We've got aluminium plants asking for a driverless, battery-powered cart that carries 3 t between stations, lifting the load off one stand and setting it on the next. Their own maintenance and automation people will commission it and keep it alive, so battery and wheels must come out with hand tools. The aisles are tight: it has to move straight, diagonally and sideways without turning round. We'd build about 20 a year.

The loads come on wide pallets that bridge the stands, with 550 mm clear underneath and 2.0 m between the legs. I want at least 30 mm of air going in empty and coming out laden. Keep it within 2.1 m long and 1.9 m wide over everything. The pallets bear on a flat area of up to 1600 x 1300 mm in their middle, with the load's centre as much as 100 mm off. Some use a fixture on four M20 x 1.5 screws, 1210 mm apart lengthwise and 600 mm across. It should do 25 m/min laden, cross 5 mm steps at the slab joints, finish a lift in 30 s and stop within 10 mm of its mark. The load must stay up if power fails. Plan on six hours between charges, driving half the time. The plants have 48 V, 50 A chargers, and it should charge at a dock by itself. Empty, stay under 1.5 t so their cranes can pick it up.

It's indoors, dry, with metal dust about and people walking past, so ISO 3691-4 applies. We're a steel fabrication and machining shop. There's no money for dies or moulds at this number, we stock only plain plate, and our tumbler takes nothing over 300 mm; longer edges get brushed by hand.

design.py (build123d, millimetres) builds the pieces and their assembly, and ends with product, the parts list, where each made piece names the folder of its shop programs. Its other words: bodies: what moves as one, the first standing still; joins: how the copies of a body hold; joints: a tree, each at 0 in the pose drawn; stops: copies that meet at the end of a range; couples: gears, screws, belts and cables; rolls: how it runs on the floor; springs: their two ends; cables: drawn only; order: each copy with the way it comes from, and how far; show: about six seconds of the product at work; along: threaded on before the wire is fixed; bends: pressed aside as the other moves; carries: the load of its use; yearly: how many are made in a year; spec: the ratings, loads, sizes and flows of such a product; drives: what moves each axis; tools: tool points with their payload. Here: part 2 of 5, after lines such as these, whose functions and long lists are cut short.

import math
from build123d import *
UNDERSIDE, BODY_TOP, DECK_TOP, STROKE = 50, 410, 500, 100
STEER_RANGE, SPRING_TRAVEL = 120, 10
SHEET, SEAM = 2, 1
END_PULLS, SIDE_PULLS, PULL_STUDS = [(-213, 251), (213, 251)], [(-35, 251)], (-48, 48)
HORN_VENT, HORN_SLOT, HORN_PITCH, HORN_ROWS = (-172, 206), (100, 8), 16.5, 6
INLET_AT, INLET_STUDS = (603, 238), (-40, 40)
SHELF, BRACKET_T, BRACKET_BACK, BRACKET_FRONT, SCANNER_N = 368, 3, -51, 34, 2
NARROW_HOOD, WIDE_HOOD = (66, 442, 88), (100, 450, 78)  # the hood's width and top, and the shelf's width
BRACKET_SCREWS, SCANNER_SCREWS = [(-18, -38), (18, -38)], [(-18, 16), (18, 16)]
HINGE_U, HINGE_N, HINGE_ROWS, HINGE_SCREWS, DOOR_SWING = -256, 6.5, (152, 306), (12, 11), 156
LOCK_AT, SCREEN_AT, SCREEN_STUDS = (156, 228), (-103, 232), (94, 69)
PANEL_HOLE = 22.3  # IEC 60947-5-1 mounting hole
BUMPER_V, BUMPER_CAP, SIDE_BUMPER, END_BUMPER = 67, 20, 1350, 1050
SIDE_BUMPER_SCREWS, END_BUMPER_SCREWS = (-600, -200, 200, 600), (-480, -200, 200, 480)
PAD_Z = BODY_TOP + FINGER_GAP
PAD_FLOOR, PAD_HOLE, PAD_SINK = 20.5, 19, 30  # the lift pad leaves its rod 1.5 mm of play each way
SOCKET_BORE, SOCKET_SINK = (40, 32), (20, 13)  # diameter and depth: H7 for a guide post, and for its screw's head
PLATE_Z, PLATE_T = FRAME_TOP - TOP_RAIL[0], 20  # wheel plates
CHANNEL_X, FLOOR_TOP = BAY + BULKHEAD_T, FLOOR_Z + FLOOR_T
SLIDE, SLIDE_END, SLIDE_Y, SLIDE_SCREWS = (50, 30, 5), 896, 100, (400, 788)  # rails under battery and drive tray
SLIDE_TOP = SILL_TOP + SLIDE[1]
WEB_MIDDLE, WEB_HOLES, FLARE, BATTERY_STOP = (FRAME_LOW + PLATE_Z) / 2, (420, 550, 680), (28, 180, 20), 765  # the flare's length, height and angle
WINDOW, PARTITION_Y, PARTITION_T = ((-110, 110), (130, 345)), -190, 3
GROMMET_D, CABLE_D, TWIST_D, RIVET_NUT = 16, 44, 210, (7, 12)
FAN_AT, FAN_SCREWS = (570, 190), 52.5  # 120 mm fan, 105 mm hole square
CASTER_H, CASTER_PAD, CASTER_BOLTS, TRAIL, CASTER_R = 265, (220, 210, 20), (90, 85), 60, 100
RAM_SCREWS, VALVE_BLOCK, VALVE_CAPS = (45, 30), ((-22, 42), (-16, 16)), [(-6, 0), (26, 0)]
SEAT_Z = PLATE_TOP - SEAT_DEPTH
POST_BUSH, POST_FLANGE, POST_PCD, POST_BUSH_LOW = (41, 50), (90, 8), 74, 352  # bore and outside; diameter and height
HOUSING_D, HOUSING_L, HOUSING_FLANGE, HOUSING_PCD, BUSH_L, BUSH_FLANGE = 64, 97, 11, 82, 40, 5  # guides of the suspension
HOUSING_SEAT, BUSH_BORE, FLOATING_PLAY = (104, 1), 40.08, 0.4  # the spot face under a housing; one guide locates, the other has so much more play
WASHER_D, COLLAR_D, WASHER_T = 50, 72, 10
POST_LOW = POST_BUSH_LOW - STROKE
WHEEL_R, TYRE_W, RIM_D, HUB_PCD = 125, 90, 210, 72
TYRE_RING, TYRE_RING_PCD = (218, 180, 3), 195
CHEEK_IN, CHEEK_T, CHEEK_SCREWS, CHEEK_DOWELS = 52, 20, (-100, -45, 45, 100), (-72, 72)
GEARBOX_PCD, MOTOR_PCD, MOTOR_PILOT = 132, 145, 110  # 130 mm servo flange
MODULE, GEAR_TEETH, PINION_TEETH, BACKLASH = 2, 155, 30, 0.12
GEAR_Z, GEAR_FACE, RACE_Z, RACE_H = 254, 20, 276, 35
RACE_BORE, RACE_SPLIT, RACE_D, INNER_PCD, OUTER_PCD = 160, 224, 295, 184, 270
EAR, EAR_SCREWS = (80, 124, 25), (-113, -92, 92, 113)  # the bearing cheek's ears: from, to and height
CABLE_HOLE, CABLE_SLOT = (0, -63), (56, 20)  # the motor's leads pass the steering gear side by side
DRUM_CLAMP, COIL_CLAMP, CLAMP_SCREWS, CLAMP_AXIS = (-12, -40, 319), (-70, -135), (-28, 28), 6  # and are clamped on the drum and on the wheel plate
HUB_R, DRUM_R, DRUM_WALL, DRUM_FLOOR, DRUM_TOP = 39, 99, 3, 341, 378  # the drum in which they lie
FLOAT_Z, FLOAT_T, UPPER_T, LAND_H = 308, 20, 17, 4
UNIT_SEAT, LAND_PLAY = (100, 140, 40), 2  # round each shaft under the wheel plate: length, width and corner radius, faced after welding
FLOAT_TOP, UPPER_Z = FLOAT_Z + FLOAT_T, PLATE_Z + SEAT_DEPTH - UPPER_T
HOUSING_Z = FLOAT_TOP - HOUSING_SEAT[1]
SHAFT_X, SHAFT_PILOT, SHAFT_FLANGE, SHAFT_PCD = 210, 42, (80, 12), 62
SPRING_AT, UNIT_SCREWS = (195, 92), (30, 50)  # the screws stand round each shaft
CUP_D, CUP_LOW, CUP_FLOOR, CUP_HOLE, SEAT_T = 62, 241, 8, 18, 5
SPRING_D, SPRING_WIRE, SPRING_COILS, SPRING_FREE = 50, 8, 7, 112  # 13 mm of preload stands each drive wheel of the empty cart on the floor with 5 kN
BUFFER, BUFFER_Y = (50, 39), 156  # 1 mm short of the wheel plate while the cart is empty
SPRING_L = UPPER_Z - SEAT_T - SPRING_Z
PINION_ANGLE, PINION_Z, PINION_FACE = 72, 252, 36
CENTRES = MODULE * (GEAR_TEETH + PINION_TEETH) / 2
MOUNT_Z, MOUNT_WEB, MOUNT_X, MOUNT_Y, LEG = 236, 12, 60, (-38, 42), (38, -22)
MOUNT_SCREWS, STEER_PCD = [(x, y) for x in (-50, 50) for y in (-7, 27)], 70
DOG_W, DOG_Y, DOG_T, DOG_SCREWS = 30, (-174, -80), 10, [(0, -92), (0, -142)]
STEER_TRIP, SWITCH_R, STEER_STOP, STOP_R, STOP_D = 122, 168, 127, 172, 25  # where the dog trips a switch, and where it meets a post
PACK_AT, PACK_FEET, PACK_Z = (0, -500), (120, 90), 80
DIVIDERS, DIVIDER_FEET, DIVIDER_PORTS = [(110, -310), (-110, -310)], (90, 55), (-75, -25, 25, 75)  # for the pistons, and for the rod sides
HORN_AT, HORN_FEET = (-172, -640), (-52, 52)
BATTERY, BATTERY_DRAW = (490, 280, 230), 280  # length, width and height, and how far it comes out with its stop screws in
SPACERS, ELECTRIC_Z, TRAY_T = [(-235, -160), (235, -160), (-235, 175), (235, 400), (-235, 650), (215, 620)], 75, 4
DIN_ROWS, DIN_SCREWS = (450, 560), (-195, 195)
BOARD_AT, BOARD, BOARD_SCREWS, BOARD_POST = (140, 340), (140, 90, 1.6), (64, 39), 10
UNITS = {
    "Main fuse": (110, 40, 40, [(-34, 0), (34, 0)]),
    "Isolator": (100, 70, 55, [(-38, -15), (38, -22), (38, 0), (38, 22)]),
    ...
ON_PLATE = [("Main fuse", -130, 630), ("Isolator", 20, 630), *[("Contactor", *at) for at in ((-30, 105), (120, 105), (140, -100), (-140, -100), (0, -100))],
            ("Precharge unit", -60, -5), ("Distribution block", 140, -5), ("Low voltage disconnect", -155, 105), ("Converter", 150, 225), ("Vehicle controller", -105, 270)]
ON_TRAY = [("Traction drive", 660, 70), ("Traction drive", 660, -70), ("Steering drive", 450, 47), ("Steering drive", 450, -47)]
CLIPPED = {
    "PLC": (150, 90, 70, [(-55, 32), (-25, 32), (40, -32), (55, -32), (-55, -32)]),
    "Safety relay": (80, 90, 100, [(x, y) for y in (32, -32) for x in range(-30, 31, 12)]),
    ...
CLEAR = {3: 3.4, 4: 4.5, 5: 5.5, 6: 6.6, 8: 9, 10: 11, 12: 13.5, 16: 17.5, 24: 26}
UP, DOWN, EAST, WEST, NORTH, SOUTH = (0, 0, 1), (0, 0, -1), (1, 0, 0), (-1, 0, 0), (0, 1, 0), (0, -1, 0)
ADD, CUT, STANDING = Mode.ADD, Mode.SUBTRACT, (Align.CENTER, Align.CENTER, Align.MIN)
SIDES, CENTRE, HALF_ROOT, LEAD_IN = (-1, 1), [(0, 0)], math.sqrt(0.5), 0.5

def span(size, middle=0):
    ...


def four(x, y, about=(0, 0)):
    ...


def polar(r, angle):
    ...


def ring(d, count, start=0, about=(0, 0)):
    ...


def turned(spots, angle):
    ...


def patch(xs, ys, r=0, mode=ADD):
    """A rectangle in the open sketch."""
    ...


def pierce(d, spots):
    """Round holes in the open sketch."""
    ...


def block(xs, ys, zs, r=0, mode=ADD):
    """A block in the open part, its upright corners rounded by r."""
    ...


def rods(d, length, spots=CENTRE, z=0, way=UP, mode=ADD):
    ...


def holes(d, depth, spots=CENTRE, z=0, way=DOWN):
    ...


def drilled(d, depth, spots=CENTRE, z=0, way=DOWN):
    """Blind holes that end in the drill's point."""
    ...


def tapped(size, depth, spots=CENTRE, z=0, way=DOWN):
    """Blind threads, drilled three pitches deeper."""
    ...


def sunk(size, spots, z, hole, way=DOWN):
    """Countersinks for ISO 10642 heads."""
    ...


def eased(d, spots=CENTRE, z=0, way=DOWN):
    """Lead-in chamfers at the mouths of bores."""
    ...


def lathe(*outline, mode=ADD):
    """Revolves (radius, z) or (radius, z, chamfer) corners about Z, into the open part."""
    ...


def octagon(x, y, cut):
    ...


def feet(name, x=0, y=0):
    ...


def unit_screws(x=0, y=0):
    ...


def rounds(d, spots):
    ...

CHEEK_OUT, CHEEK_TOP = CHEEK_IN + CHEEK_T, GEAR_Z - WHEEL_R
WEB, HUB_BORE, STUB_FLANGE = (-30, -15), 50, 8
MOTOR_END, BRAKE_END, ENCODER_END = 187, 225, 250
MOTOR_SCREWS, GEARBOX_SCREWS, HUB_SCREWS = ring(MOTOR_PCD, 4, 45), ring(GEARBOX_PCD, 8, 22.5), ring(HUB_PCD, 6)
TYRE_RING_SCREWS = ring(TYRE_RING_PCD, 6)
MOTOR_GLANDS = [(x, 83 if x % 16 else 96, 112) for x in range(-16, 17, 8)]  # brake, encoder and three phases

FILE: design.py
def make_wheel_rim():
    r, w = RIM_D / 2 + 0.04, TYRE_W / 2  # the band presses on 0.08 tight, over a knurl and against a shoulder
    shoulder, inside, back = TYRE_RING[0] / 2, TYRE_RING[1] / 2, -w - TYRE_RING[2]
    with BuildPart() as part:
        lathe((HUB_BORE / 2, WEB[0], 1), (inside, WEB[0]), (inside, back, 1), (shoulder, back, 0.5), (shoulder, -w, 0.5), (r, -w), (r, w, 1),
              (inside, w, 1), (inside, WEB[1]), (HUB_BORE / 2, WEB[1], 1))
        holes(CLEAR[10], WEB[1] - WEB[0], HUB_SCREWS, WEB[1])
        tapped(5, 10, TYRE_RING_SCREWS, w)
    return part.part


def make_tyre_ring():
    with BuildPart() as part:
        with BuildSketch():
            Circle(TYRE_RING[0] / 2)
            pierce(TYRE_RING[1], CENTRE)
            pierce(CLEAR[5], TYRE_RING_SCREWS)
        extrude(amount=TYRE_RING[2])
    return part.part


def make_tyre_band():
    with BuildPart() as part:
        lathe((RIM_D / 2, -TYRE_W / 2, 1), (110, -TYRE_W / 2), (110, TYRE_W / 2), (RIM_D / 2, TYRE_W / 2, 1))
    return part.part


def make_tyre():
    with BuildPart() as part:
        lathe((110, -TYRE_W / 2), (WHEEL_R, -TYRE_W / 2, 4), (WHEEL_R, TYRE_W / 2, 4), (110, TYRE_W / 2))
    return part.part


STUB_END, END_THREAD = -CHEEK_IN - 17.5, 20


def make_stub_axle():
    """The journal is k6 for a 6208 bearing."""
    back, spigot, journal = WEB[0] - STUB_FLANGE, HUB_BORE / 2 - 0.02, 20.005
    with BuildPart() as part:
        lathe((0, STUB_END), (journal, STUB_END, 1), (journal, -CHEEK_IN), (24, -CHEEK_IN, 0.5), (24, back), (48, back, 1), (48, WEB[0], 0.5),
              (spigot, WEB[0]), (spigot, WEB[0] + 7, 1), (0, WEB[0] + 7))
        holes(CLEAR[10], STUB_FLANGE, HUB_SCREWS, WEB[0])
        tapped(12, END_THREAD, z=STUB_END, way=UP)
    return part.part


def washer(d):
    with BuildPart() as part:
        lathe((CLEAR[12] / 2, 0), (d / 2, 0, 0.5), (d / 2, WASHER_T, 1), (CLEAR[12] / 2, WASHER_T))
        sunk(12, CENTRE, WASHER_T, CLEAR[12])
    return part.part


def make_end_washer():
    return washer(WASHER_D)


def make_wheel_bearing_inner():
    with BuildPart() as part:
        lathe((20, 0, 0.5), (26, 0), (26, 18), (20, 18, 0.5))
    return part.part


def make_wheel_bearing_outer():
    with BuildPart() as part:
        lathe((26.05, 0.5), (34, 0.5), (34, 0), (40, 0, 0.5), (40, 18, 0.5), (34, 18), (34, 17.5), (26.05, 17.5))
    return part.part


CHEEK_FOOT = [(-EAR[0], -50), (-55, -75), (55, -75), (EAR[0], -50)]
CABLE_POCKET, POCKET_R, GUARD_T = (span(48), (78, CHEEK_TOP + 20)), 10, 4  # its floor stands between the leads and the wheel
CHEEK_SINK, BEARING_D, BEARING_W, BEARING_LIP = (14, 9), 79.98, 18, 72
CHEEK_THREAD, DOWEL_DEPTH, BEARING_SEAT = 22, 14, BEARING_W + 0.5


def cheek(*shoulder):
    """The plate of either cheek, into the open part; shoulder is its outline on +X, up to the top edge."""
    with BuildSketch() as plan:
        Polygon(*CHEEK_FOOT, *shoulder, *[(-x, y) for x, y in shoulder[::-1]], align=None)
    extrude(plan.sketch, CHEEK_T)


def make_motor_cheek():
    """One bore locates the gearbox from inside and the motor from outside."""
    with BuildPart() as part:
        cheek((120, CHEEK_TOP - 25), (120, CHEEK_TOP))
        tapped(12, CHEEK_THREAD, [(x, CHEEK_TOP, CHEEK_T / 2) for x in CHEEK_SCREWS], way=SOUTH)
        drilled(8, DOWEL_DEPTH, [(x, CHEEK_TOP, CHEEK_T / 2) for x in CHEEK_DOWELS], way=SOUTH)
        block(*CABLE_POCKET, (GUARD_T, CHEEK_T), POCKET_R, CUT)
        holes(MOTOR_PILOT, CHEEK_T, z=CHEEK_T)
        eased(MOTOR_PILOT, z=CHEEK_T)
        holes(CLEAR[8], CHEEK_T, GEARBOX_SCREWS, CHEEK_T)
        holes(*CHEEK_SINK, GEARBOX_SCREWS, CHEEK_T)
        holes(8, CHEEK_T, MOTOR_SCREWS, CHEEK_T)
    return part.part


def make_bearing_cheek():
    """Screwed on from below, so that it comes off sideways for a change of tyre. The seat is N7 for a 6208 bearing."""
    inner, outer, high = EAR
    with BuildPart() as part:
        cheek((inner, CHEEK_TOP - high - 4), (inner + 4, CHEEK_TOP - high), (outer, CHEEK_TOP - high), (outer, CHEEK_TOP))
        holes(CLEAR[10], high, [(x, CHEEK_TOP, CHEEK_T / 2) for x in EAR_SCREWS], way=SOUTH)
        holes(BEARING_D, BEARING_SEAT, z=CHEEK_T)
        eased(BEARING_D, z=CHEEK_T)
        holes(BEARING_LIP, CHEEK_T, z=CHEEK_T)
        holes(CLEAR[8], CHEEK_T, MOTOR_SCREWS, CHEEK_T)  # to clamp it on the mill
    return part.part


def make_hub_gearbox():
    pilot = MOTOR_PILOT / 2 - 0.02
    with BuildPart() as part:
        lathe((45.05, -3), (65, -3, 3), (65, 34), (75, 34), (75, CHEEK_IN), (pilot, CHEEK_IN), (pilot, 60, 1), (20.05, 60), (20.05, 26.1), (25, 26.1), (25, 20), (45.05, 20))
        holes(8, 17, GEARBOX_SCREWS, CHEEK_IN)
    return part.part


def make_hub_gearbox_flange():
    spigot = HUB_BORE / 2 - 0.02
    with BuildPart() as part:
        lathe((0, WEB[1] - 7), (spigot, WEB[1] - 7, 1), (spigot, WEB[1]), (55, WEB[1]), (55, -3.1), (45, -3.1), (45, 19.9), (0, 19.9))
        holes(10, 20, HUB_SCREWS, WEB[1], UP)
    return part.part


def make_hub_gearbox_sun():
    with BuildPart() as part:
        lathe((0, 20.1), (24.5, 20.1), (24.5, 26), (20, 26), (20, 60.1), (23, 60.1), (23, 64), (11, 64, 0.5), (11, 32), (0, 32))
        block(span(6), (0, 13.6), (32, 64), mode=CUT)
    return part.part


def make_traction_motor():
    with BuildPart() as part:
        lathe((0, CHEEK_OUT - 6), (MOTOR_PILOT / 2 - 0.02, CHEEK_OUT - 6, 0.5), (MOTOR_PILOT / 2 - 0.02, CHEEK_OUT), (0, CHEEK_OUT))
        block(span(130), span(130), (CHEEK_OUT, CHEEK_OUT + 12), 8)
        with BuildSketch(Plane.XY.offset(CHEEK_OUT + 12)):
            RegularPolygon(63, 8, major_radius=False, rotation=22.5)
        extrude(amount=MOTOR_END - CHEEK_OUT - 12)
        block(span(52), (60, 104), (120, 168), 4)
        rods(14, 8, MOTOR_GLANDS)
        holes(72, 92, z=180)
        holes(22.1, 130, z=MOTOR_END)
        holes(CLEAR[8], 12, MOTOR_SCREWS, CHEEK_OUT + 12)
    return part.part


def make_traction_rotor():
    with BuildPart() as part:
        lathe((0, 34), (11, 34, 1), (11, 88.1), (35, 88.1), (35, 179.9), (11, 179.9), (11, 244), (0, 244))
        block(span(6), (0, 13.5), (37, 62))
    return part.part


def make_traction_brake():
    with BuildPart() as part:
        lathe((11.1, MOTOR_END), (60, MOTOR_END), (60, 198), (56, 198), (56, 202), (60, 202), (60, BRAKE_END, 4), (11.1, BRAKE_END))
    return part.part


def make_traction_encoder():
    with BuildPart() as part:
        lathe((11.1, BRAKE_END), (40, BRAKE_END), (40, ENCODER_END, 5), (0, ENCODER_END), (0, 245), (11.1, 245))
    return part.part


# ================================================================ drive unit: steering, heights from the floor
def spur(teeth):
    """The face of an involute gear with a tooth on +X."""
    pitch = MODULE * teeth / 2
    base, tip, root = pitch * math.cos(math.radians(20)), pitch + MODULE, pitch - 1.25 * MODULE

    def flank(r, side):
        involute = [math.tan(a) - a for a in (math.acos(base / max(r, base)), math.radians(20))]
        return polar(r, side * math.degrees((math.pi * MODULE / 2 + BACKLASH) / (2 * pitch) + involute[0] - involute[1]))

    low, step = max(base, root), 360 / teeth
    with BuildLine() as tooth:
        for side in SIDES:
            ThreePointArc(flank(low, side), flank((low + tip) / 2, side), flank(tip, side))
        Polyline(*[flank(r, side) for r, side in dict.fromkeys([(low, -1), (root, -1), (root, 1), (low, 1)])])
        ThreePointArc(flank(tip, 1), polar(tip, step / 2), turned([flank(tip, -1)], step)[0])
    return Face(Wire([Rot(Z=(k + 0.5) * step) * edge for k in range(teeth) for edge in tooth.edges()]))


CHEEK_Y = CHEEK_IN + CHEEK_T / 2
INNER_SCREWS, OUTER_SCREWS, STEER_SCREWS = ring(INNER_PCD, 8, 22.5), ring(OUTER_PCD, 8, 22.5), ring(STEER_PCD, 4, 45)
GEAR_CLAMPS = four(52, 24)  # to clamp it on the mill
GEAR_SCREWS, GEAR_DOWELS = ([(x, -CHEEK_Y) for x in row] for row in (CHEEK_SCREWS, CHEEK_DOWELS))
DOWEL_SLOT = (10, 8.02)  # the first dowel locates the gear by a reamed hole; the second clocks it by this slot, which points at the first
EAR_THREADS = [(x, CHEEK_Y) for x in EAR_SCREWS]
GEAR_SEAT, GEAR_PILOT, GEAR_SINK, GEAR_T = RACE_SPLIT - 4, RACE_BORE - 0.04, (20, 7), 25
DRUM_Z, DRUM_SCREWS, DRUM_THREAD, DRUM_FOOT = GEAR_Z + GEAR_T, ring(48, 3, 90), 14, 6


def cable_slot(less, z=0):
    """The plan of the leads' way through the gear, smaller by so much all round."""
    with BuildSketch(Plane.XY.offset(z)) as plan, Locations(CABLE_HOLE):
        SlotOverall(*[size - 2 * less for size in CABLE_SLOT])
    return plan.sketch


def make_steering_gear():
    """It is the top of the wheel carrier as well."""
    with BuildPart() as part:
        extrude(spur(GEAR_TEETH), GEAR_FACE, dir=UP)
        rods(GEAR_SEAT, RACE_Z - GEAR_Z)
        lathe((0, 0), (GEAR_PILOT / 2, 0), (GEAR_PILOT / 2, GEAR_T, LEAD_IN), (0, GEAR_T))
        extrude(cable_slot(0), GEAR_T, mode=CUT)
        tapped(6, DRUM_THREAD, DRUM_SCREWS, GEAR_T)
        holes(CLEAR[12], GEAR_T, GEAR_SCREWS, GEAR_T)
        holes(GEAR_SINK[0], GEAR_T - GEAR_SINK[1], GEAR_SCREWS, GEAR_T)
        holes(8, GEAR_T, [GEAR_DOWELS[0], *DOG_SCREWS], GEAR_T)
        with BuildSketch(), Locations(GEAR_DOWELS[1]):
            SlotOverall(*DOWEL_SLOT)
        extrude(amount=GEAR_T, mode=CUT)
        holes(CLEAR[8], GEAR_T, GEAR_CLAMPS, GEAR_T)
        holes(10, GEAR_T, INNER_SCREWS + EAR_THREADS, GEAR_T)
    return part.part


INSERT, SLEEVE_PLAY, SLEEVE_WALL = (5, 8), 0.3, 2
LIMITER_HOLE, LIMITER_GRIP, LIMITER_FLANGE = 9, 0.1, (14, 1.5)
DRUM_INSERTS = [(DRUM_CLAMP[0] + x, *DRUM_CLAMP[1:]) for x in CLAMP_SCREWS]


def make_cable_drum():
    """Turns with the carrier. Its sleeve lines the gear's slot, its pad takes the clamp, and its bowl carries the leads' spiral."""
    (x, y, z), bore, under = DRUM_CLAMP, HUB_R - DRUM_WALL, DRUM_FLOOR - DRUM_WALL
    with BuildPart() as part:
        block(span(72, x), (y, y + 14), (z - 9, under), 3)
        block(span(CABLE_SLOT[0] - CABLE_SLOT[1]), (CABLE_HOLE[1], 0), (DRUM_Z, DRUM_Z + DRUM_WALL))
        lathe((0, DRUM_Z), (HUB_R, DRUM_Z), (HUB_R, under), (DRUM_R, under, 1), (DRUM_R, DRUM_TOP, 0.5), (DRUM_R - DRUM_WALL, DRUM_TOP, 1.5), (DRUM_R - DRUM_WALL, DRUM_FLOOR),
              (HUB_R, DRUM_FLOOR), (HUB_R, DRUM_TOP, 1.5), (0, DRUM_TOP))
        holes(2 * bore, DRUM_TOP - DRUM_Z - DRUM_FOOT, z=DRUM_TOP)
        extrude(cable_slot(SLEEVE_PLAY, GEAR_Z + 1), GEAR_T - 1 + DRUM_WALL)
        extrude(cable_slot(SLEEVE_PLAY + SLEEVE_WALL, GEAR_Z), GEAR_T + DRUM_WALL, mode=CUT)
        block((x - 22, x + 42), (y - 11, y - 1), (under, DRUM_FLOOR), 4, CUT)
        holes(LIMITER_HOLE, DRUM_FOOT, DRUM_SCREWS, DRUM_Z, UP)
        holes(INSERT[0], INSERT[1] + 2, DRUM_INSERTS, way=NORTH)
    return part.part


def make_compression_limiter():
    """Takes a screw's preload through the drum's foot, so that the nylon can't creep."""
    with BuildPart() as part:
        rods(LIMITER_HOLE + LIMITER_GRIP, DRUM_FOOT, way=DOWN)
        rods(*LIMITER_FLANGE)
        holes(CLEAR[6], DRUM_FOOT + LIMITER_FLANGE[1], z=LIMITER_FLANGE[1])
    return part.part


def make_threaded_insert():
    with BuildPart() as part:
        rods(*INSERT, way=DOWN)
        holes(4, INSERT[1])
    return part.part


def make_steering_dog():
    with BuildPart() as part:
        with BuildSketch():
            patch(span(DOG_W), DOG_Y, 3)
            pierce(CLEAR[8], DOG_SCREWS)
        extrude(amount=DOG_T)
    return part.part


def beside_dog(r, steer, clear):
    """On each side, the place at radius r that lies so far clear of the dog's edge when it is steered so far."""
    x, y = polar(r, steer - 90 + math.degrees(math.asin((DOG_W / 2 + clear) / r)))
    return [(side * round(x, 1), round(y, 1)) for side in SIDES]


def make_slewing_inner_ring():
    r = RACE_SPLIT / 2
    with BuildPart() as part:
        lathe((RACE_BORE / 2, 0, 0.5), (r, 0), (r, 10), (r + 7.5, 17.5), (r, 25), (r, RACE_H), (RACE_BORE / 2, RACE_H, 0.5))
        holes(CLEAR[10], RACE_H, INNER_SCREWS, RACE_H)
        holes(17.5, 11, INNER_SCREWS, RACE_H)
    return part.part


def make_slewing_outer_ring():
    r = RACE_SPLIT / 2 + 0.1
    with BuildPart() as part:
        lathe((r, 0), (RACE_D / 2, 0, 1), (RACE_D / 2, RACE_H, 1), (r, RACE_H), (r, 25), (r + 7.5, 17.5), (r, 10))
        holes(10, RACE_H, OUTER_SCREWS, RACE_H)
    return part.part


SHAFTS, SPRINGS, BUFFERS = [(side * SHAFT_X, 0) for side in SIDES], four(*SPRING_AT), [(0, side * BUFFER_Y) for side in SIDES]
HOUSING_HOLES, SHAFT_HOLES = ([p for shaft in SHAFTS for p in ring(pcd, 4, 45, shaft)] for pcd in (HOUSING_PCD, SHAFT_PCD))
STEER_SWITCHES, STOP_POSTS = beside_dog(SWITCH_R, STEER_TRIP, 0), beside_dog(STOP_R, STEER_STOP, STOP_D / 2)
MOUNT_HOLES = turned([(x, CENTRES + y) for x, y in MOUNT_SCREWS], PINION_ANGLE - 90)
FLOAT_CLAMPS, UPPER_CLAMPS = four(158, 50), four(125, 42)  # to clamp them on the mill
RACE_SEAT, FLOAT_BORE = (RACE_D + 0.1, RACE_Z + RACE_H - FLOAT_Z), RACE_SPLIT + 8


def make_floating_plate():
    with BuildPart() as part:
        with BuildSketch():
            RectangleRounded(518, 280, 25)
            Circle(159)
            rounds(BUFFER[0] + 4, BUFFERS)
            with Locations(Rot(Z=PINION_ANGLE - 90)):
                patch(span(2 * MOUNT_X + 12), (100, CENTRES + MOUNT_Y[1] + 2), 10)
            pierce(FLOAT_BORE, CENTRE)
            pierce(HOUSING_D, SHAFTS)
            pierce(CUP_D, SPRINGS)
            pierce(CLEAR[10], OUTER_SCREWS)
            pierce(10, MOUNT_HOLES + BUFFERS)
            pierce(CLEAR[12], STOP_POSTS)
            pierce(8, STEER_SWITCHES)
            pierce(8, HOUSING_HOLES)
            pierce(CLEAR[8], FLOAT_CLAMPS)
        extrude(amount=FLOAT_T)
        holes(*RACE_SEAT, way=UP)
        eased(RACE_SEAT[0], way=UP)
        holes(*HOUSING_SEAT, SHAFTS, FLOAT_T)
        eased(HOUSING_D, SHAFTS, HOUSING_Z - FLOAT_Z)
        eased(CUP_D, SPRINGS, FLOAT_T)
    return part.part


LANDS, LAND_R = [(span(UNIT_SEAT[0] - 2 * LAND_PLAY, x), span(UNIT_SEAT[1] - 2 * LAND_PLAY)) for x, _ in SHAFTS], UNIT_SEAT[2] - LAND_PLAY


def make_upper_plate():
    """Only its two faced lands touch the chassis; each carries a shaft's flange."""
    with BuildPart() as part:
        with BuildSketch() as plan:
            Rectangle(2 * SHAFT_X, 130)
            for x, _ in SHAFTS:
                patch(span(90, x), span(240))
            fillet(plan.vertices(), 8)
            Circle(TWIST_D / 2 + 20)
            pierce(TWIST_D, CENTRE)
            pierce(SHAFT_PILOT, SHAFTS)
            pierce(10, SHAFT_HOLES)
            pierce(12, SPRINGS + unit_screws())
            pierce(CLEAR[8], UPPER_CLAMPS)
        extrude(amount=UPPER_T)
        with BuildSketch(Plane.XY.offset(UPPER_T)):
            Circle(2 * SHAFT_X)
            for land in LANDS:
                patch(*land, LAND_R, CUT)
        extrude(amount=-LAND_H, mode=CUT)
        eased(SHAFT_PILOT, SHAFTS, UPPER_T)
    return part.part


SHAFT_D = 39.96  # 40 f7, before the chrome
SHAFT_LOW = HOUSING_Z - HOUSING_L - BUSH_FLANGE - SPRING_TRAVEL
SHAFT_L = UPPER_Z - SHAFT_LOW


def make_suspension_shaft():
    """Its flange carries the wheel's pull into the upper plate."""
    r, pilot, seat = SHAFT_D / 2, SHAFT_PILOT / 2 - 0.01, SHAFT_L + UPPER_T
    flange, top = SHAFT_FLANGE[0] / 2, seat + SHAFT_FLANGE[1]
    with BuildPart() as part:
        lathe((0, 0), (r, 0, 1), (r, SHAFT_L + 1), (pilot, SHAFT_L + 3), (pilot, seat), (flange, seat, 0.5), (flange, top, 1), (0, top))
        holes(CLEAR[10], SHAFT_FLANGE[1], ring(SHAFT_PCD, 4, 45), top)
        tapped(12, END_THREAD, way=UP)
    return part.part


def make_spring_cup():
    low, r = CUP_LOW - FLOAT_TOP, CUP_D / 2 + 0.025  # pressed in 0.05 tight
    with BuildPart() as part:
        lathe((CUP_HOLE / 2, low, 0.5), (r - 0.5, low, 1), (r - 0.5, -FLOAT_T - 2), (r, -FLOAT_T), (r, 0), (36, 0, 0.5), (36, 5, 0.5), (27.5, 5, 1),
              (27.5, low + CUP_FLOOR), (CUP_HOLE / 2, low + CUP_FLOOR))
    return part.part


def make_suspension_spring():
    with BuildPart() as part:
        rods(SPRING_D, SPRING_L)
        holes(SPRING_D - 2 * SPRING_WIRE, SPRING_L, way=UP)
    return part.part


def make_spring_washer():
    with BuildPart() as part:
        rods(SPRING_D + 2, SEAT_T)
        holes(12.5, SEAT_T, way=UP)
    return part.part


def make_suspension_buffer():
    d, high = BUFFER
    with BuildPart() as part:
        lathe((0, -16), (5, -16, 0.5), (5, 0), (d / 2, 0), (d / 2, high, 3), (0, high))
    return part.part


def make_cable_clamp():
    """Holds five leads side by side."""
    with BuildPart() as part:
        block(span(68), span(14), (0, 4), 2)
        block(span(48), span(14), (0, 14))
        block(span(40), span(14), span(7, CLAMP_AXIS), mode=CUT)
        holes(CLEAR[4], 4, [(x, 0) for x in CLAMP_SCREWS], 4)
    return part.part


def shoulder_screw(length):
    """ISO 7379, 16 with M12; its origin is the shoulder."""
    with BuildPart() as part:
        lathe((0, -18), (6, -18, 1), (6, 0), (8, 0), (8, length), (12, length), (12, length + 11, 1), (0, length + 11))
        socket(8, 6, length + 11)
    return part.part


def make_spring_rod():
    return shoulder_screw(120)


STOP_POST_L, STOP_THREAD = FLOAT_Z - GEAR_Z + DOG_T, 24


def make_steering_stop():
    with BuildPart() as part:
        lathe((0, 0), (STOP_D / 2, 0, 1), (STOP_D / 2, STOP_POST_L, 0.5), (0, STOP_POST_L))
        tapped(12, STOP_THREAD, z=STOP_POST_L)
    return part.part


MOUNT_H, MOUNT_BORE, STEER_PILOT, STEER_SINK = FLOAT_Z - MOUNT_Z, 36, (60, 3.5), (11, 6.5)  # 80 mm planetary flange: pilot 60, M6 on 70


def make_steering_mount():
    """A web under the pinion and a leg on each side of it; the play in its screw holes sets the backlash."""
    with BuildPart() as part:
        block(span(2 * MOUNT_X), MOUNT_Y, (0, MOUNT_WEB))
        for xs in ((-MOUNT_X, -LEG[0]), (LEG[0], MOUNT_X)):
            block(xs, (LEG[1], MOUNT_Y[1]), (MOUNT_WEB, MOUNT_H))
        holes(*STEER_PILOT, way=UP)
        eased(STEER_PILOT[0], way=UP)
        holes(MOUNT_BORE, MOUNT_WEB, way=UP)
        holes(CLEAR[6], MOUNT_WEB, STEER_SCREWS, MOUNT_WEB)
        holes(*STEER_SINK, STEER_SCREWS, MOUNT_WEB)
        holes(CLEAR[10], MOUNT_H, MOUNT_SCREWS, MOUNT_H)
    return part.part


PINION_BORE, KEYWAY, KEYWAY_R, KEY_L = 20, (6, 12.8), 0.5, 28  # DIN 6885 keyway


def make_steering_pinion():
    with BuildPart() as part:
        extrude(spur(PINION_TEETH), PINION_FACE, dir=UP)
        holes(PINION_BORE, PINION_FACE, way=UP)
        eased(PINION_BORE, way=UP)
        eased(PINION_BORE, z=PINION_FACE)
        block((0, KEYWAY[1]), span(KEYWAY[0]), (0, PINION_FACE), KEYWAY_R, CUT)
    return part.part


def make_pinion_key():
    with BuildPart() as part:
        with BuildSketch(Plane.YZ.offset(6.5)):
            SlotOverall(KEY_L, 5.98, rotation=90)
        extrude(amount=6)
        chamfer(part.faces().sort_by(Axis.X)[-1].edges(), 0.3)
    return part.part


def make_pinion_washer():
    with BuildPart() as part:
        rods(32, BRACKET_T)
        holes(CLEAR[6], BRACKET_T, way=UP)
    return part.part


# The steering gearmotor hangs from its flange, which is Z = 0
STEER_PLUGS, KEY_Z = [(0, 38, -100), (0, 38, -165)], PINION_Z - MOUNT_Z + PINION_FACE / 2 - 1


def make_steering_gearbox():
    pilot = STEER_PILOT[0] / 2 - 0.02
    with BuildPart() as part:
        lathe((13.05, -80), (30, -80), (30, -70), (40, -70, 2), (40, 0, 1), (pilot, 0), (pilot, 3, 0.5), (17.05, 3), (17.05, -3), (25.05, -3), (25.05, -31), (13.05, -31))
        holes(6, 14, STEER_SCREWS)
    return part.part

def make_steering_shaft():
    shoulder, r = PINION_Z - MOUNT_Z, PINION_BORE / 2 - 0.01
    with BuildPart() as part:
        lathe((0, -30.9), (25, -30.9), (25, -3.1), (17, -3.1), (17, 3), (13, 3), (13, shoulder), (r, shoulder), (r, shoulder + PINION_FACE - 1, 1), (0, shoulder + PINION_FACE - 1))
        with BuildSketch(Plane.YZ.offset(6.5)), Locations((0, KEY_Z)):
            SlotOverall(KEY_L, 6, rotation=90)
        extrude(amount=6, mode=CUT)
        holes(6, 16, z=shoulder + PINION_FACE - 1)
    return part.part


def make_steering_motor():
    with BuildPart() as part:
        block(span(60), span(60), (-152, -80), 8)
        rods(14, 8, [STEER_PLUGS[0]], way=SOUTH)
        holes(32, 58, z=-88)
        holes(14.1, 72, z=-80)
    return part.part


def make_steering_encoder():
    with BuildPart() as part:
        block(span(60), span(60), (-178, -152), 8)
        rods(12, 8, [STEER_PLUGS[1]], way=SOUTH)
        holes(14.1, 19, z=-152)
    return part.part


def make_steering_rotor():
    with BuildPart() as part:
        lathe((0, -170), (7, -170), (7, -145.9), (15.5, -145.9), (15.5, -88.1), (7, -88.1), (7, -79), (13, -79), (13, -31.1), (0, -31.1))
    return part.part


def make_steering_switch():
    """M8 x 1 barrel, shielded to its face; it senses from Z = 0 downward."""
    with BuildPart() as part:
        lathe((0, 0), (4, 0, 0.3), (4, 80), (2.5, 80), (2.5, 82), (0, 82))
    return part.part


def make_proximity_switch():
    """M12 x 1 barrel; it senses from Z = 0 downward."""
    with BuildPart() as part:
        lathe((0, 0), (6, 0, 0.5), (6, 80), (3.5, 80), (3.5, 82), (0, 82))
    return part.part


# ================================================================ casters, heights from the floor
FORK_Z, ARM_PIVOT, ARM_PIN, ARM_SWING = 220, (52, CASTER_R), 60, 5  # the stop pin stands above the pivot
CASTER_SPRING, CASTER_SPRINGS = (50, 40), [(-40, side * 94) for side in SIDES]


def make_caster_plate():
    z = FORK_Z
    with BuildPart() as part:
        block(span(CASTER_PAD[0]), span(CASTER_PAD[1]), (CASTER_H - 12, CASTER_H), 15)
        lathe((0, z + 7), (45, z + 7), (45, z + 13), (35, z + 13), (35, z + 21), (70, z + 21), (70, CASTER_H - 12), (0, CASTER_H - 12))
        holes(CLEAR[12], 12, four(*CASTER_BOLTS), CASTER_H)
    return part.part


def make_caster_fork():
    """It swivels, and carries the pivot and the stop pins of the swing arm."""
    z, (x, pivot) = FORK_Z, ARM_PIVOT
    with BuildPart() as part:
        lathe((0, z), (70, z), (70, z + 20.9), (35.05, z + 20.9), (35.05, z + 13.1), (45.05, z + 13.1), (45.05, z + 6.9), (0, z + 6.9))
        block((-70, 75), span(240), (z, z + 6), 12)
        for side in SIDES:
            block((29, 75), sorted((side * 68.1, side * 78)), (pivot - 22, z))
            rods(12, 12, [(x, side * 70, pivot + ARM_PIN)], way=(0, -side, 0))
        rods(20, 160, [(x, -80, pivot)], way=NORTH)
    return part.part


def make_caster_arm():
    """Two side plates on the axle, each with a spring's seat and a window that ends the swing."""
    (x, pivot), seat = ARM_PIVOT, FORK_Z - CASTER_SPRING[1]
    with BuildPart() as part:
        for side in SIDES:
            with BuildSketch(Plane.XZ.offset(-side * 63)):
                Polygon((-TRAIL, CASTER_R - 25), (x + 20, pivot - 20), (x + 20, seat), (-66, seat), (-TRAIL - 25, CASTER_R), align=None)
                with Locations((-TRAIL, CASTER_R)):
                    Circle(28)
                pierce(20.06, [ARM_PIVOT])
                patch((x + polar(ARM_PIN, 90 + ARM_SWING)[0] - 6, x + 6), span(16, pivot + ARM_PIN), 2, CUT)
            extrude(amount=5, both=True)
            block((-66, -14), sorted((side * 68, side * 120)), (seat - 12, seat))
        rods(25, 140, [(-TRAIL, -70, CASTER_R)], way=NORTH)
        for y in (-58, -4.9, 55.1):
            rods(36, 9.8 if abs(y) < 5 else 2.9, [(-TRAIL, y, CASTER_R)], way=NORTH)
    return part.part


def make_caster_spring():
    with BuildPart() as part:
        rods(*CASTER_SPRING)
        holes(17, CASTER_SPRING[1], way=UP)
    return part.part


def make_caster_wheel():
    with BuildPart() as part:
        lathe((12.53, -25), (36, -25), (36, -8), (76, -8), (76, -25), (86, -25), (86, 25), (76, 25), (76, 8), (36, 8), (36, 25), (12.53, 25))
    return part.part


def make_caster_tread():
    with BuildPart() as part:
        lathe((86, -25), (CASTER_R, -25, 3), (CASTER_R, 25, 3), (86, 25))
    return part.part


# ================================================================ lift
RAM_LOW, RAM_FLANGE, RAM_PORTS, PISTON_Z, PISTON_H, SEAT_H = 190, 14, (135, 170), 210, 36, 9
ROD_TOP = PAD_Z - SEAT_H


def make_lift_cylinder():
    """Hung by its head flange; its two G1/4 ports face -X, on the dual counterbalance valve under its base. The lowered deck rests on its bottom."""
    top = SEAT_Z + RAM_FLANGE
    with BuildPart() as part:
        block(span(120), span(90), (SEAT_Z, top), 8)
        lathe((0, RAM_LOW), (30, RAM_LOW, 2), (30, top), (27, top), (27, top + 6, 1), (0, top + 6))
        block(*VALVE_BLOCK, (RAM_PORTS[0] - 12, RAM_LOW), 6)
        rods(19, 6, [(VALVE_BLOCK[0][0], 0, z) for z in RAM_PORTS], way=WEST)
        hexagon(22, RAM_PORTS[0] - 32, 20, VALVE_CAPS)  # one cartridge locks the piston's side, the other the rod's
        rods(8, PLATE_Z - 20 - RAM_LOW, [(36, 0)], RAM_LOW)  # pipe to the rod side
        block((27, VALVE_BLOCK[0][1]), span(14), (PLATE_Z - 24, PLATE_Z - 10))
        holes(50, PISTON_H + STROKE + 5, z=PISTON_Z, way=UP)
        holes(32.06, 100, z=top + 6)
        holes(CLEAR[10], RAM_FLANGE, four(*RAM_SCREWS), top)
    return part.part


def make_lift_rod():
    with BuildPart() as part:
        lathe((0, PISTON_Z), (24.97, PISTON_Z, 1), (24.97, PISTON_Z + PISTON_H, 1), (16, PISTON_Z + PISTON_H), (16, ROD_TOP, 1), (0, ROD_TOP))
        holes(12, 24, z=ROD_TOP)
    return part.part


def make_spherical_washer():
    """DIN 6319 C under its seat D."""
    with BuildPart() as part:
        lathe((8.5, 0), (15, 0), (15, 2), (13.5, 3.5), (15, 4), (15, SEAT_H), (9.5, SEAT_H), (9.5, 5), (8.5, 5))
    return part.part


def make_rod_screw():
    """Its head stays 0.5 mm off the lift pad, so that the rod can tilt and shift, and yet draw and hold the deck down."""
    return shoulder_screw(SEAT_H + PAD_FLOOR + 0.5)


POST_L, POST_THREAD = PAD_Z + SOCKET_BORE[1] - POST_LOW, 24
PROP_D, PROP_Z = 12.5, BODY_TOP + 8 - STROKE - POST_LOW  # for a 12 mm pin, which props the raised deck on the bush during service


def make_guide_post():
    with BuildPart() as part:
        lathe((0, 0), (SHAFT_D / 2, 0, 1), (SHAFT_D / 2, POST_L, 1), (0, POST_L))
        tapped(12, END_THREAD, way=UP)
        tapped(12, POST_THREAD, z=POST_L)
        holes(PROP_D, SHAFT_D, [(0, -SHAFT_D / 2, PROP_Z)], way=NORTH)
    return part.part


def make_post_bush():
    """Short, greased and 1 mm wider than its post: the deck can bend and the rams run unevenly without binding it."""
    bore, r, flange, (low, top) = POST_BUSH[0] / 2, POST_BUSH[1] / 2 - 0.02, POST_FLANGE[0] / 2, (z - SEAT_Z for z in (POST_BUSH_LOW, BODY_TOP))
    with BuildPart() as part:
        lathe((bore, low, 1), (r, low, 1), (r, 0), (flange, 0, 0.5), (flange, POST_FLANGE[1], 0.5), (r, POST_FLANGE[1]), (r, top, 0.5), (bore, top, 1))
        holes(CLEAR[8], POST_FLANGE[1], ring(POST_PCD, 4, 45), POST_FLANGE[1])
    return part.part


def make_post_collar():
    """It ends the rise, and is the lift switches' target."""
    return washer(COLLAR_D)


NIPPLE_AT = (0, -HOUSING_D / 2, (HOUSING_FLANGE - HOUSING_L) / 2)  # between the two bushes


def make_guide_housing():
    r = HOUSING_D / 2 - 0.02
    with BuildPart() as part:
        lathe((25, -HOUSING_L, 0.5), (r, -HOUSING_L, 1), (r, 0), (49, 0, 0.5), (49, HOUSING_FLANGE, 1), (25, HOUSING_FLANGE, 0.5))
        holes(CLEAR[8], HOUSING_FLANGE, ring(HOUSING_PCD, 4, 45), HOUSING_FLANGE)
        holes(6, 10, [NIPPLE_AT], way=NORTH)
    return part.part


def make_grease_nipple():
    """DIN 71412 C; its head points along -Y."""
    with BuildPart() as part:
        rods(6, 5.5, way=DOWN)
        block(span(9), span(9), (0, 12))
        rods(6.5, 13, [(0, 0, 8)], way=SOUTH)
    return part.part


def suspension_bush(d):
    """Pressed in 0.07 tight, which closes its bore by 0.05; the flange takes the blow at the end of the travel."""
    bore, r = d / 2, 25.035
    with BuildPart() as part:
        lathe((bore, -BUSH_L, 0.5), (r, -BUSH_L, 1), (r, 0), (30, 0, 0.5), (30, BUSH_FLANGE, 0.5), (bore, BUSH_FLANGE, 0.5))
    return part.part


def make_guide_bush():
    return suspension_bush(BUSH_BORE)


def make_floating_bush():
    """Keeps the slide from turning about the other shaft, and takes up what the two are out of parallel."""
    return suspension_bush(BUSH_BORE + FLOATING_PLAY)


# The power pack stands on its base, which is Z = 0
PACK_AXIS, PACK_TOP, PUMP_STUDS, PACK_PORTS = 85, 155, [(150, 0), (190, 0)], [(0, 3), (32, 3), (-2, -42), (33, -42), (15, 45)]


def make_pump_manifold():
    """With the lifting and lowering ports, the direction valve's two coils and the pressure sensor on top, and the hand pump toward the side hatch."""
    with BuildPart() as part:
        block(span(2 * PACK_FEET[0] + 30), span(2 * PACK_FEET[1] + 30), (0, 5), 10)
        block((-20, 50), span(130), (5, PACK_TOP - 20))
        for d, spot in zip((22, 22, 32, 32, 20), PACK_PORTS):
            rods(d, 20, [spot], PACK_TOP - 20)
        rods(34, 40, [(15, -65, PACK_AXIS)], way=SOUTH)
        rods(22, 50, [(15, -95, PACK_AXIS)])
        holes(16, 30, [(15, -95, PACK_AXIS + 50)])
        holes(CLEAR[6], 5, four(*PACK_FEET), 5)
    return part.part


def make_pump_motor():
    with BuildPart() as part:
        rods(115, 160, [(50, 0, PACK_AXIS)], way=EAST)
        rods(60, 8, [(210, 0, PACK_AXIS)], way=EAST)
        rods(14, 20, PUMP_STUDS, PACK_TOP - 20)
    return part.part


def make_oil_tank():
    with BuildPart() as part:
        rods(150, 245, [(-20, 0, PACK_AXIS)], way=WEST)
        fillet(part.edges().sort_by(Axis.X)[0], 15)
        rods(40, 25, [(-200, 0)], PACK_AXIS + 68)
    return part.part


def make_rubber_mount():
    with BuildPart() as part:
        lathe((0, -6), (3, -6), (3, 0), (12.5, 0), (12.5, PACK_Z - FLOOR_TOP), (0, PACK_Z - FLOOR_TOP))
        holes(6, 8, z=PACK_Z - FLOOR_TOP)
    return part.part


DIVIDER_TOP, DIVIDER_OUT, DIVIDER_IN = 100, [(x, 18) for x in DIVIDER_PORTS], (DIVIDER_PORTS[0], -22)


def make_flow_divider():
    with BuildPart() as part:
        block(span(210), span(130), (0, 6), 6)
        block(span(190), span(70), (6, 76))
        for x in DIVIDER_PORTS:
            block(span(42, x), span(84), (6, 84), 8)
        rods(19, 16, [*DIVIDER_OUT, DIVIDER_IN], DIVIDER_TOP - 16)
        holes(CLEAR[6], 6, four(*DIVIDER_FEET), 6)
    return part.part


# ================================================================ electrics
BATTERY_PLUG, PLUG_SIZE, PLUG_NOSE = (-BATTERY[0] - 20, 0, 50), (26, 56, 80), 25  # the battery's plug, by its lower end
STOP_GROOVE = (11, 12)  # depth and height


def make_battery():
    """Its origin is under the end that meets the bulkhead; handle, socket and slotted feet face the hatch."""
    long, wide, high = BATTERY
    x, mouth = BATTERY_PLUG[0], BATTERY_PLUG[2] + PLUG_SIZE[2] - PLUG_NOSE
    with BuildPart() as part:
        block((-long, 0), span(wide), (0, high), 6)
        for side in SIDES:
            block((-long - 26, -long), span(40, side * SLIDE_Y), (0, 4))
            block((-long, CHANNEL_X - BATTERY_STOP + BATTERY_DRAW + 4), span(2 * STOP_GROOVE[0], side * wide / 2), span(STOP_GROOVE[1], WEB_MIDDLE - SLIDE_TOP), mode=CUT)
        with BuildSketch(), Locations(*[(CHANNEL_X - SLIDE_SCREWS[1], side * SLIDE_Y) for side in SIDES]):
            SlotOverall(12, CLEAR[6])
        extrude(amount=4, mode=CUT)
        block((x - 17, -long), span(64), (mouth, mouth + 55))
        block(span(PLUG_SIZE[0] - 0.06, x), span(PLUG_SIZE[1] - 0.06), (mouth, mouth + PLUG_NOSE), 3, CUT)  # it grips the plug, as its sprung contacts do
        block((-long - 36, -long), span(130), (195, 207), 5)
        block((-long - 26, -long), span(106), (195, 207), mode=CUT)
    return part.part


def make_battery_plug():
    thick, wide, high = PLUG_SIZE
    with BuildPart() as part:
        block(span(thick), span(wide), (0, high), 3)
        block((-thick / 2 - 25, 0), span(40), (15, 25), 4)
    return part.part


def make_electrical_plate():
    with BuildPart() as part:
        with BuildSketch():
            patch((-250, 250), (PARTITION_Y + 15, 666), 8)
            pierce(CLEAR[6], SPACERS)
            pierce(4, [p for unit in ON_PLATE for p in feet(*unit)] + [(x, y) for x in DIN_SCREWS for y in DIN_ROWS])
            pierce(3, four(*BOARD_SCREWS, BOARD_AT))
        extrude(amount=TRAY_T)
    return part.part


def tray_screws():
    return [(x, side * SLIDE_Y) for x in SLIDE_SCREWS for side in SIDES]


def make_drive_tray():
    """Its origin lies under the cart's middle."""
    with BuildPart() as part:
        with BuildSketch():
            patch((350, 805), span(276), 8)
            pierce(CLEAR[6], tray_screws())
            pierce(4, [p for unit in ON_TRAY for p in feet(*unit)])
        extrude(amount=TRAY_T)
    return part.part


def unit_case(name, fins=0):
    """A screwed-down unit, into the open part."""
    long, wide, high, terminals = UNITS[name]
    block(span(long), span(wide), (0, high), 4)
    block(span(long + 24), span(min(wide, 36)), (0, 3))
    holes(CLEAR[4], 3, feet(name), 3)
    rods(14, 8, terminals, high)
    if fins:
        with Locations((0, 0, high)), GridLocations(0, (wide - 12) / (fins - 1), 1, fins):
            Box(long - 70, 3, 10, align=STANDING)


def make_main_fuse():
    with BuildPart() as part:
        unit_case("Main fuse")
        block(span(40), span(22), (40, 48), 3)
    return part.part


def make_isolator():
    with BuildPart() as part:
        unit_case("Isolator")
        rods(46, 10, z=55)
        block(span(12), span(56), (65, 85), 4)
    return part.part


def make_contactor():
    with BuildPart() as part:
        unit_case("Contactor")
        block(span(4), (-28, 6), (65, 80))
    return part.part


def make_precharge_unit():
    with BuildPart() as part:
        unit_case("Precharge unit", 5)
    return part.part


def make_distribution_block():
    with BuildPart() as part:
        unit_case("Distribution block")
        with Locations((0, 0, 40)), GridLocations(35, 0, 5, 1):
            Box(14, 26, 6, align=STANDING)
    return part.part


def make_low_voltage_disconnect():
    with BuildPart() as part:
        unit_case("Low voltage disconnect")
    return part.part


def make_converter():
    with BuildPart() as part:
        unit_case("Converter", 8)
    return part.part


def make_vehicle_controller():
    with BuildPart() as part:
        unit_case("Vehicle controller")
        with Locations((0, -12, 55)), GridLocations(14, 0, 11, 1):
            Box(3, 80, 6, align=STANDING)
    return part.part


def make_traction_drive():
    with BuildPart() as part:
        unit_case("Traction drive", 10)
    return part.part


def make_steering_drive():
    with BuildPart() as part:
        unit_case("Steering drive", 8)
    return part.part


DIN_H = 7.5  # EN 60715 top-hat rail, 35 x 7.5


def make_top_hat_rail():
    with BuildPart() as part:
        block(span(410), span(27), (0, DIN_H))
        block(span(410), span(35), (DIN_H - 1, DIN_H))
        block(span(410), span(25), (1, DIN_H), mode=CUT)
        holes(CLEAR[4], 1, [(x, 0) for x in DIN_SCREWS], 1)
    return part.part


def clipped_case(name):
    """A unit that snaps on the rail, whose top is Z = 0."""
    long, wide, high, terminals = CLIPPED[name]
    with BuildPart() as part:
        block(span(long), span(wide), (0, high - 12), 2)
        block(span(long), span(wide / 3), (high - 12, high - 4))
        block(span(min(long, 40)), span(38), (-6, 0))
        block(span(40), span(35.1), (-1.05, 0), mode=CUT)
        block(span(40), span(34), (-6, 0), mode=CUT)
        with Locations(*[(x, y, high - 12) for x, y in terminals]):
            Box(8, 8, 12, align=STANDING)
    return part.part


def make_plc():
    return clipped_case("PLC")


def make_safety_relay():
    return clipped_case("Safety relay")


def make_edge_evaluator():
    return clipped_case("Edge evaluator")


def make_ethernet_switch():
    return clipped_case("Ethernet switch")


def make_router():
    return clipped_case("Router")


def make_terminal_strip():
    return clipped_case("Terminal strip")


def make_circuit_protector():
    return clipped_case("Circuit protector")


def make_speed_monitor():
    return clipped_case("Speed monitor")


def make_output_board():
    with BuildPart() as part:
        with BuildSketch():
            Rectangle(*BOARD[:2])
            pierce(3.2, four(*BOARD_SCREWS))
        extrude(amount=BOARD[2])
    return part.part


def spacer(size, flats, high, stud):
    with BuildPart() as part:
        with BuildSketch():
            RegularPolygon(flats / 2, 6, major_radius=False)
        extrude(amount=high)
        rods(size, stud, way=DOWN)
        holes(size, high - 2, z=high)
    return part.part


def make_plate_spacer():
    return spacer(6, 13, ELECTRIC_Z - FLOOR_TOP, 8)


def make_board_spacer():
    return spacer(3, 5.5, BOARD_POST, 6)


FAN_T, FILTER_T = 25, 13


def make_fan():
    with BuildPart() as part:
        block(span(120), span(120), (0, FAN_T), 6)
        holes(114, FAN_T, way=UP)
        rods(50, FAN_T - 4, z=2)
        with Locations((0, 0, FAN_T - 2)), PolarLocations(0, 2, 45, 180):
            Box(116, 5, 4)
        with PolarLocations(38, 7), Locations(Location((0, 0, 11), (35, 0, 0))):
            Box(32, 26, 1.5)
        holes(CLEAR[4], FAN_T, four(FAN_SCREWS, FAN_SCREWS), way=UP)
    return part.part


def make_fan_filter():
    """A mat in its frame."""
    with BuildPart() as part:
        block(span(120), span(120), (0, FILTER_T), 6)
        holes(114, 3, z=FILTER_T)
        holes(CLEAR[4], FILTER_T, four(FAN_SCREWS, FAN_SCREWS), way=UP)
    return part.part


def make_fan_guard():
    with BuildPart() as part:
        with BuildSketch():
            for r in range(58, 9, -8):
                Circle(r)
                Circle(r - 2, mode=CUT)
            with PolarLocations(42, 4, 45):
                Rectangle(66, 2)
            rounds(10, four(FAN_SCREWS, FAN_SCREWS))
            pierce(CLEAR[4], four(FAN_SCREWS, FAN_SCREWS))
        extrude(amount=2)
    return part.part


HORN_H = HORN_VENT[1] - FLOOR_TOP


def make_sounder():
    with BuildPart() as part:
        block(span(124), span(40), (0, 3), 4)
        block(span(40), (17, 20), (3, HORN_H))
        rods(84, 45, [(0, 20, HORN_H)], way=SOUTH)
        holes(66, 14, [(0, -25, HORN_H)], way=NORTH)
        holes(CLEAR[6], 3, [(x, 0) for x in HORN_FEET], 3)
    return part.part


def make_docking_sensor():
    with BuildPart() as part:
        lathe((0, -60), (9, -60, 1), (9, 0, 0.5), (0, 0))
    return part.part


# ================================================================ bought fittings, with Z outward from the face that they sit on
def scanner(size, hood, lamps=()):
    """Stands on its shelf, with Z up and its face toward -Y."""
    r, top = size / 2, hood[1] - SHELF - 2 * BRACKET_T - 2
    base = top - 30
    with BuildPart() as part:
        block(span(size), span(size), (0, base), 7)
        lathe((0, base), (r - 2, base), (r - 2, base + 1), (r - 1, base + 1), (r - 1, base + 4), (r - 6, base + 6), (r - 3, top - 7), (r - 2, top - 7), (r - 2, top, 2), (0, top))
        holes(4, 10, [(u, SCANNER_N - n) for u, n in SCANNER_SCREWS], way=UP)
        for x in lamps:
            rods(4, 0.8, [(x, -r, 12)], way=SOUTH)
    return part.part


def make_navigation_scanner():
    return scanner(52, NARROW_HOOD, (-11, 11))


def make_safety_scanner():
    return scanner(62, WIDE_HOOD)


OPERATOR_BACK = -38
STEM = [(0, OPERATOR_BACK), (10, OPERATOR_BACK, 1), (10, -14), (11, -14)]  # M22 x 1, with the contacts behind it


def make_stop_button():
    with BuildPart() as part:
        lathe(*STEM, (11, 1.5), (14.5, 1.5), (14.5, 14, 1), (12, 14), (12, 24), (20, 24, 1), (20, 35, 2), (0, 36))
    return part.part


def make_stop_collar():
    with BuildPart() as part:
        lathe((PANEL_HOLE / 2, 0), (30, 0), (30, 1.5, 0.5), (PANEL_HOLE / 2, 1.5))
    return part.part


def make_signal_lamp():
    with BuildPart() as part:
        lathe(*STEM, (11, 0), (25, 0), (25, 32), (0, 32))
        fillet(part.edges().sort_by(Axis.Z)[-1], 20)
    return part.part


def push_button():
    with BuildPart() as part:
        lathe(*STEM, (11, 1), (14.5, 1), (14.5, 10, 1), (12, 10), (12, 12, 0.5), (0, 12))
    return part.part


def make_green_button():
    return push_button()


def make_red_button():
    return push_button()


def make_legend_plate():
    with BuildPart() as part:
        with BuildSketch():
            Circle(15)
            patch(span(27), (0, 42), 2)
            pierce(PANEL_HOLE, CENTRE)
        extrude(amount=1)
    return part.part


def make_pendant_socket():
    with BuildPart() as part:
        lathe(*STEM, (11, 14), (0, 14))
        hexagon(30, 0, 4)
        holes(17, 9, z=14)
    return part.part


def make_screen():
    with BuildPart() as part:
        block(span(202), span(152), (0, 6), 5)
        block(span(172), span(122), (-32, 0), 3)
        block(span(154), span(92, 4), (5, 6), mode=CUT)
        block(span(160), span(98, 4), (4, 5), mode=CUT)
        rods(4, 8, four(*SCREEN_STUDS), way=DOWN)
    return part.part


def make_screen_glass():
    with BuildPart() as part:
        block(span(160), span(98, 4), (4, 5))
    return part.part


def hinge_leaf(side):
    """Half a hinge about Y: the leaf on the wall (-1) has the outer knuckles and the pin, that on the door (1) the middle one."""
    seat = -HINGE_N + (SHEET if side > 0 else 0)
    spots = [(side * HINGE_SCREWS[0], k * HINGE_SCREWS[1]) for k in SIDES]
    with BuildPart() as part:
        block(sorted((side * 4.2, side * 19)), span(38), (seat, seat + 3))
        for y, long in ([(-7.9, 15.8)] if side > 0 else [(-19, 11), (8, 11)]):
            rods(8, long, [(0, y, 0)], way=NORTH)
            block(sorted((0, side * 5)), (y, y + long), (-3.9 if side > 0 else seat, -1.5))
        rods(4 + 0.06 * (side > 0), 38, [(0, -19, 0)], way=NORTH, mode=CUT if side > 0 else ADD)
        holes(CLEAR[4], 3, spots, seat + 3)
        sunk(4, spots, seat + 3, CLEAR[4])
    return part.part


def make_hinge_wall_leaf():
    return hinge_leaf(-1)


def make_hinge_door_leaf():
    return hinge_leaf(1)


def make_lock_housing():
    with BuildPart() as part:
        lathe((7.05, -14), (9.5, -14), (9.5, 0), (13, 0), (13, 4, 1.5), (8.55, 4), (8.55, 0), (7.05, 0))
    return part.part


def make_lock_plug():
    with BuildPart() as part:
        lathe((0, -14.2), (7, -14.2), (7, 0.1), (8.5, 0.1), (8.5, 4), (0, 4))
        block(span(7), span(7), (-16, -14.2))
        block(span(2), span(10), (0, 4), mode=CUT)
        holes(4, 9, z=-16, way=UP)
    return part.part


def make_lock_nut():
    with BuildPart() as part:
        with BuildSketch():
            RegularPolygon(11, 6, major_radius=False)
            pierce(19, CENTRE)
        extrude(amount=-4)
    return part.part


def make_lock_tongue():
    """Cranked forward to bear behind the panel, with room for the paint and a lead-in on both edges."""
    face = -2 * SHEET - 0.3
    with BuildPart() as part:
        block((15, 36), span(16), (face - 2, face))
        chamfer(part.edges().filter_by(Axis.X).group_by(Axis.Z)[-1], 1.2)
        block((-8, 17), span(16), (-16.2, -14.2))
        block((15, 17), span(16), (-16.2, face - 1.5))
        block(span(7.05), span(7.05), (-16, -14.2), mode=CUT)
        holes(CLEAR[4], 1, z=-16)
    return part.part


def make_charging_inlet():
    with BuildPart() as part:
        block(span(100), span(80), (0, 5), 10)
        rods(50, 40, way=DOWN)
        rods(4, 8, [(u, 0) for u in INLET_STUDS], way=DOWN)
    return part.part


def make_charging_inlet_cap():
    with BuildPart() as part:
        with BuildSketch(Plane.XY.offset(5)):
            Polygon(*octagon(42, 32, 9), align=None)
        extrude(amount=11, taper=10)
        rods(8, 60, [(-30, 31, 9)], way=EAST)
        block(span(64), (21, 22.5), (15, 16), mode=CUT)
    return part.part


def make_hatch_pull():
    with BuildPart() as part:
        block(span(110), span(55), (0, 3), 3)
        chamfer(part.edges().group_by(Axis.Z)[-1], 1.5)
        block(span(81), span(39), (-16, 0), 4)
        block(span(77), span(35), (-14.5, 1), 3, CUT)
        block(span(77), (-17.5, 9), (1, 3), 3, CUT)
        rods(4, 8, [(u, 0) for u in PULL_STUDS], way=DOWN)
    return part.part


def make_lifting_eye():
    """DIN 580 M24; its ring lies in the XZ plane."""
    with BuildPart() as part:
        lathe((0, -36), (12, -36, 1.5), (12, 0), (25, 0), (25, 8), (17, 20), (0, 20))
        with Locations(Plane.XZ * Pos(0, 45)):
            Torus(35, 10)
    return part.part


AERIAL_OUT = 42


def make_aerial():
    """A collar, the connector's nut and a knuckle carry the whip."""
    with BuildPart() as part:
        lathe((0, -10), (3, -10), (3, 0), (6, 0), (6, 3), (4, 3), (4, 12), (5, 12, 0.5), (5, 20, 0.5), (4, 20), (4, AERIAL_OUT), (0, AERIAL_OUT))
        hexagon(9, 3, 5)
        hexagon(10, 23, 9)
        with Locations(Plane((0, -7, AERIAL_OUT), z_dir=NORTH)):
            Cone(6, 4, 104, align=STANDING)
    return part.part


def bumper_rail(length, screws):
    with BuildPart() as part:
        block(span(length), span(19), (0, 3))
        block(span(length), span(21), (3, 6))
        holes(CLEAR[5], 6, [(u, 0) for u in screws], 6)
        holes(10, 6, z=6)
    return part.part


def make_scanner_grommet():
    r = GROMMET_D / 2
    with BuildPart() as part:
        lathe((4, -2), (r + 0.8, -2, 0.7), (r + 0.8, 0), (r, 0), (r, BRACKET_T), (r + 3, BRACKET_T), (r + 3, BRACKET_T + 2, 1), (4, BRACKET_T + 2))
    return part.part


def edge_ring(d):
    """Lines a cable hole whose mouth is at Z = 0."""
    r = d / 2
    with BuildPart() as part:
        lathe((r - 2, -10), (r + 0.1, -10, 1), (r + 0.1, 0), (r + 3, 0), (r + 3, 2), (r - 2, 2, 1))
    return part.part


def make_cable_grommet():
    return edge_ring(CABLE_D)


def make_blind_grommet():
    r = CABLE_D / 2
    with BuildPart() as part:
        lathe((0, 0), (r - 2, 0), (r - 2, -10), (r + 0.1, -10, 1), (r + 0.1, 0), (r + 3, 0), (r + 3, 2, 1), (0, 2))
    return part.part


def make_steering_grommet():
    return edge_ring(TWIST_D)


def make_bumper_grommet():
    """A sleeve through rail, panel and sill."""
    with BuildPart() as part:
        lathe((2.5, -56), (5.1, -56, 1), (5.1, 6), (5.8, 6), (5.8, 8), (2.5, 8))
    return part.part


def make_side_bumper_rail():
    return bumper_rail(SIDE_BUMPER, SIDE_BUMPER_SCREWS)
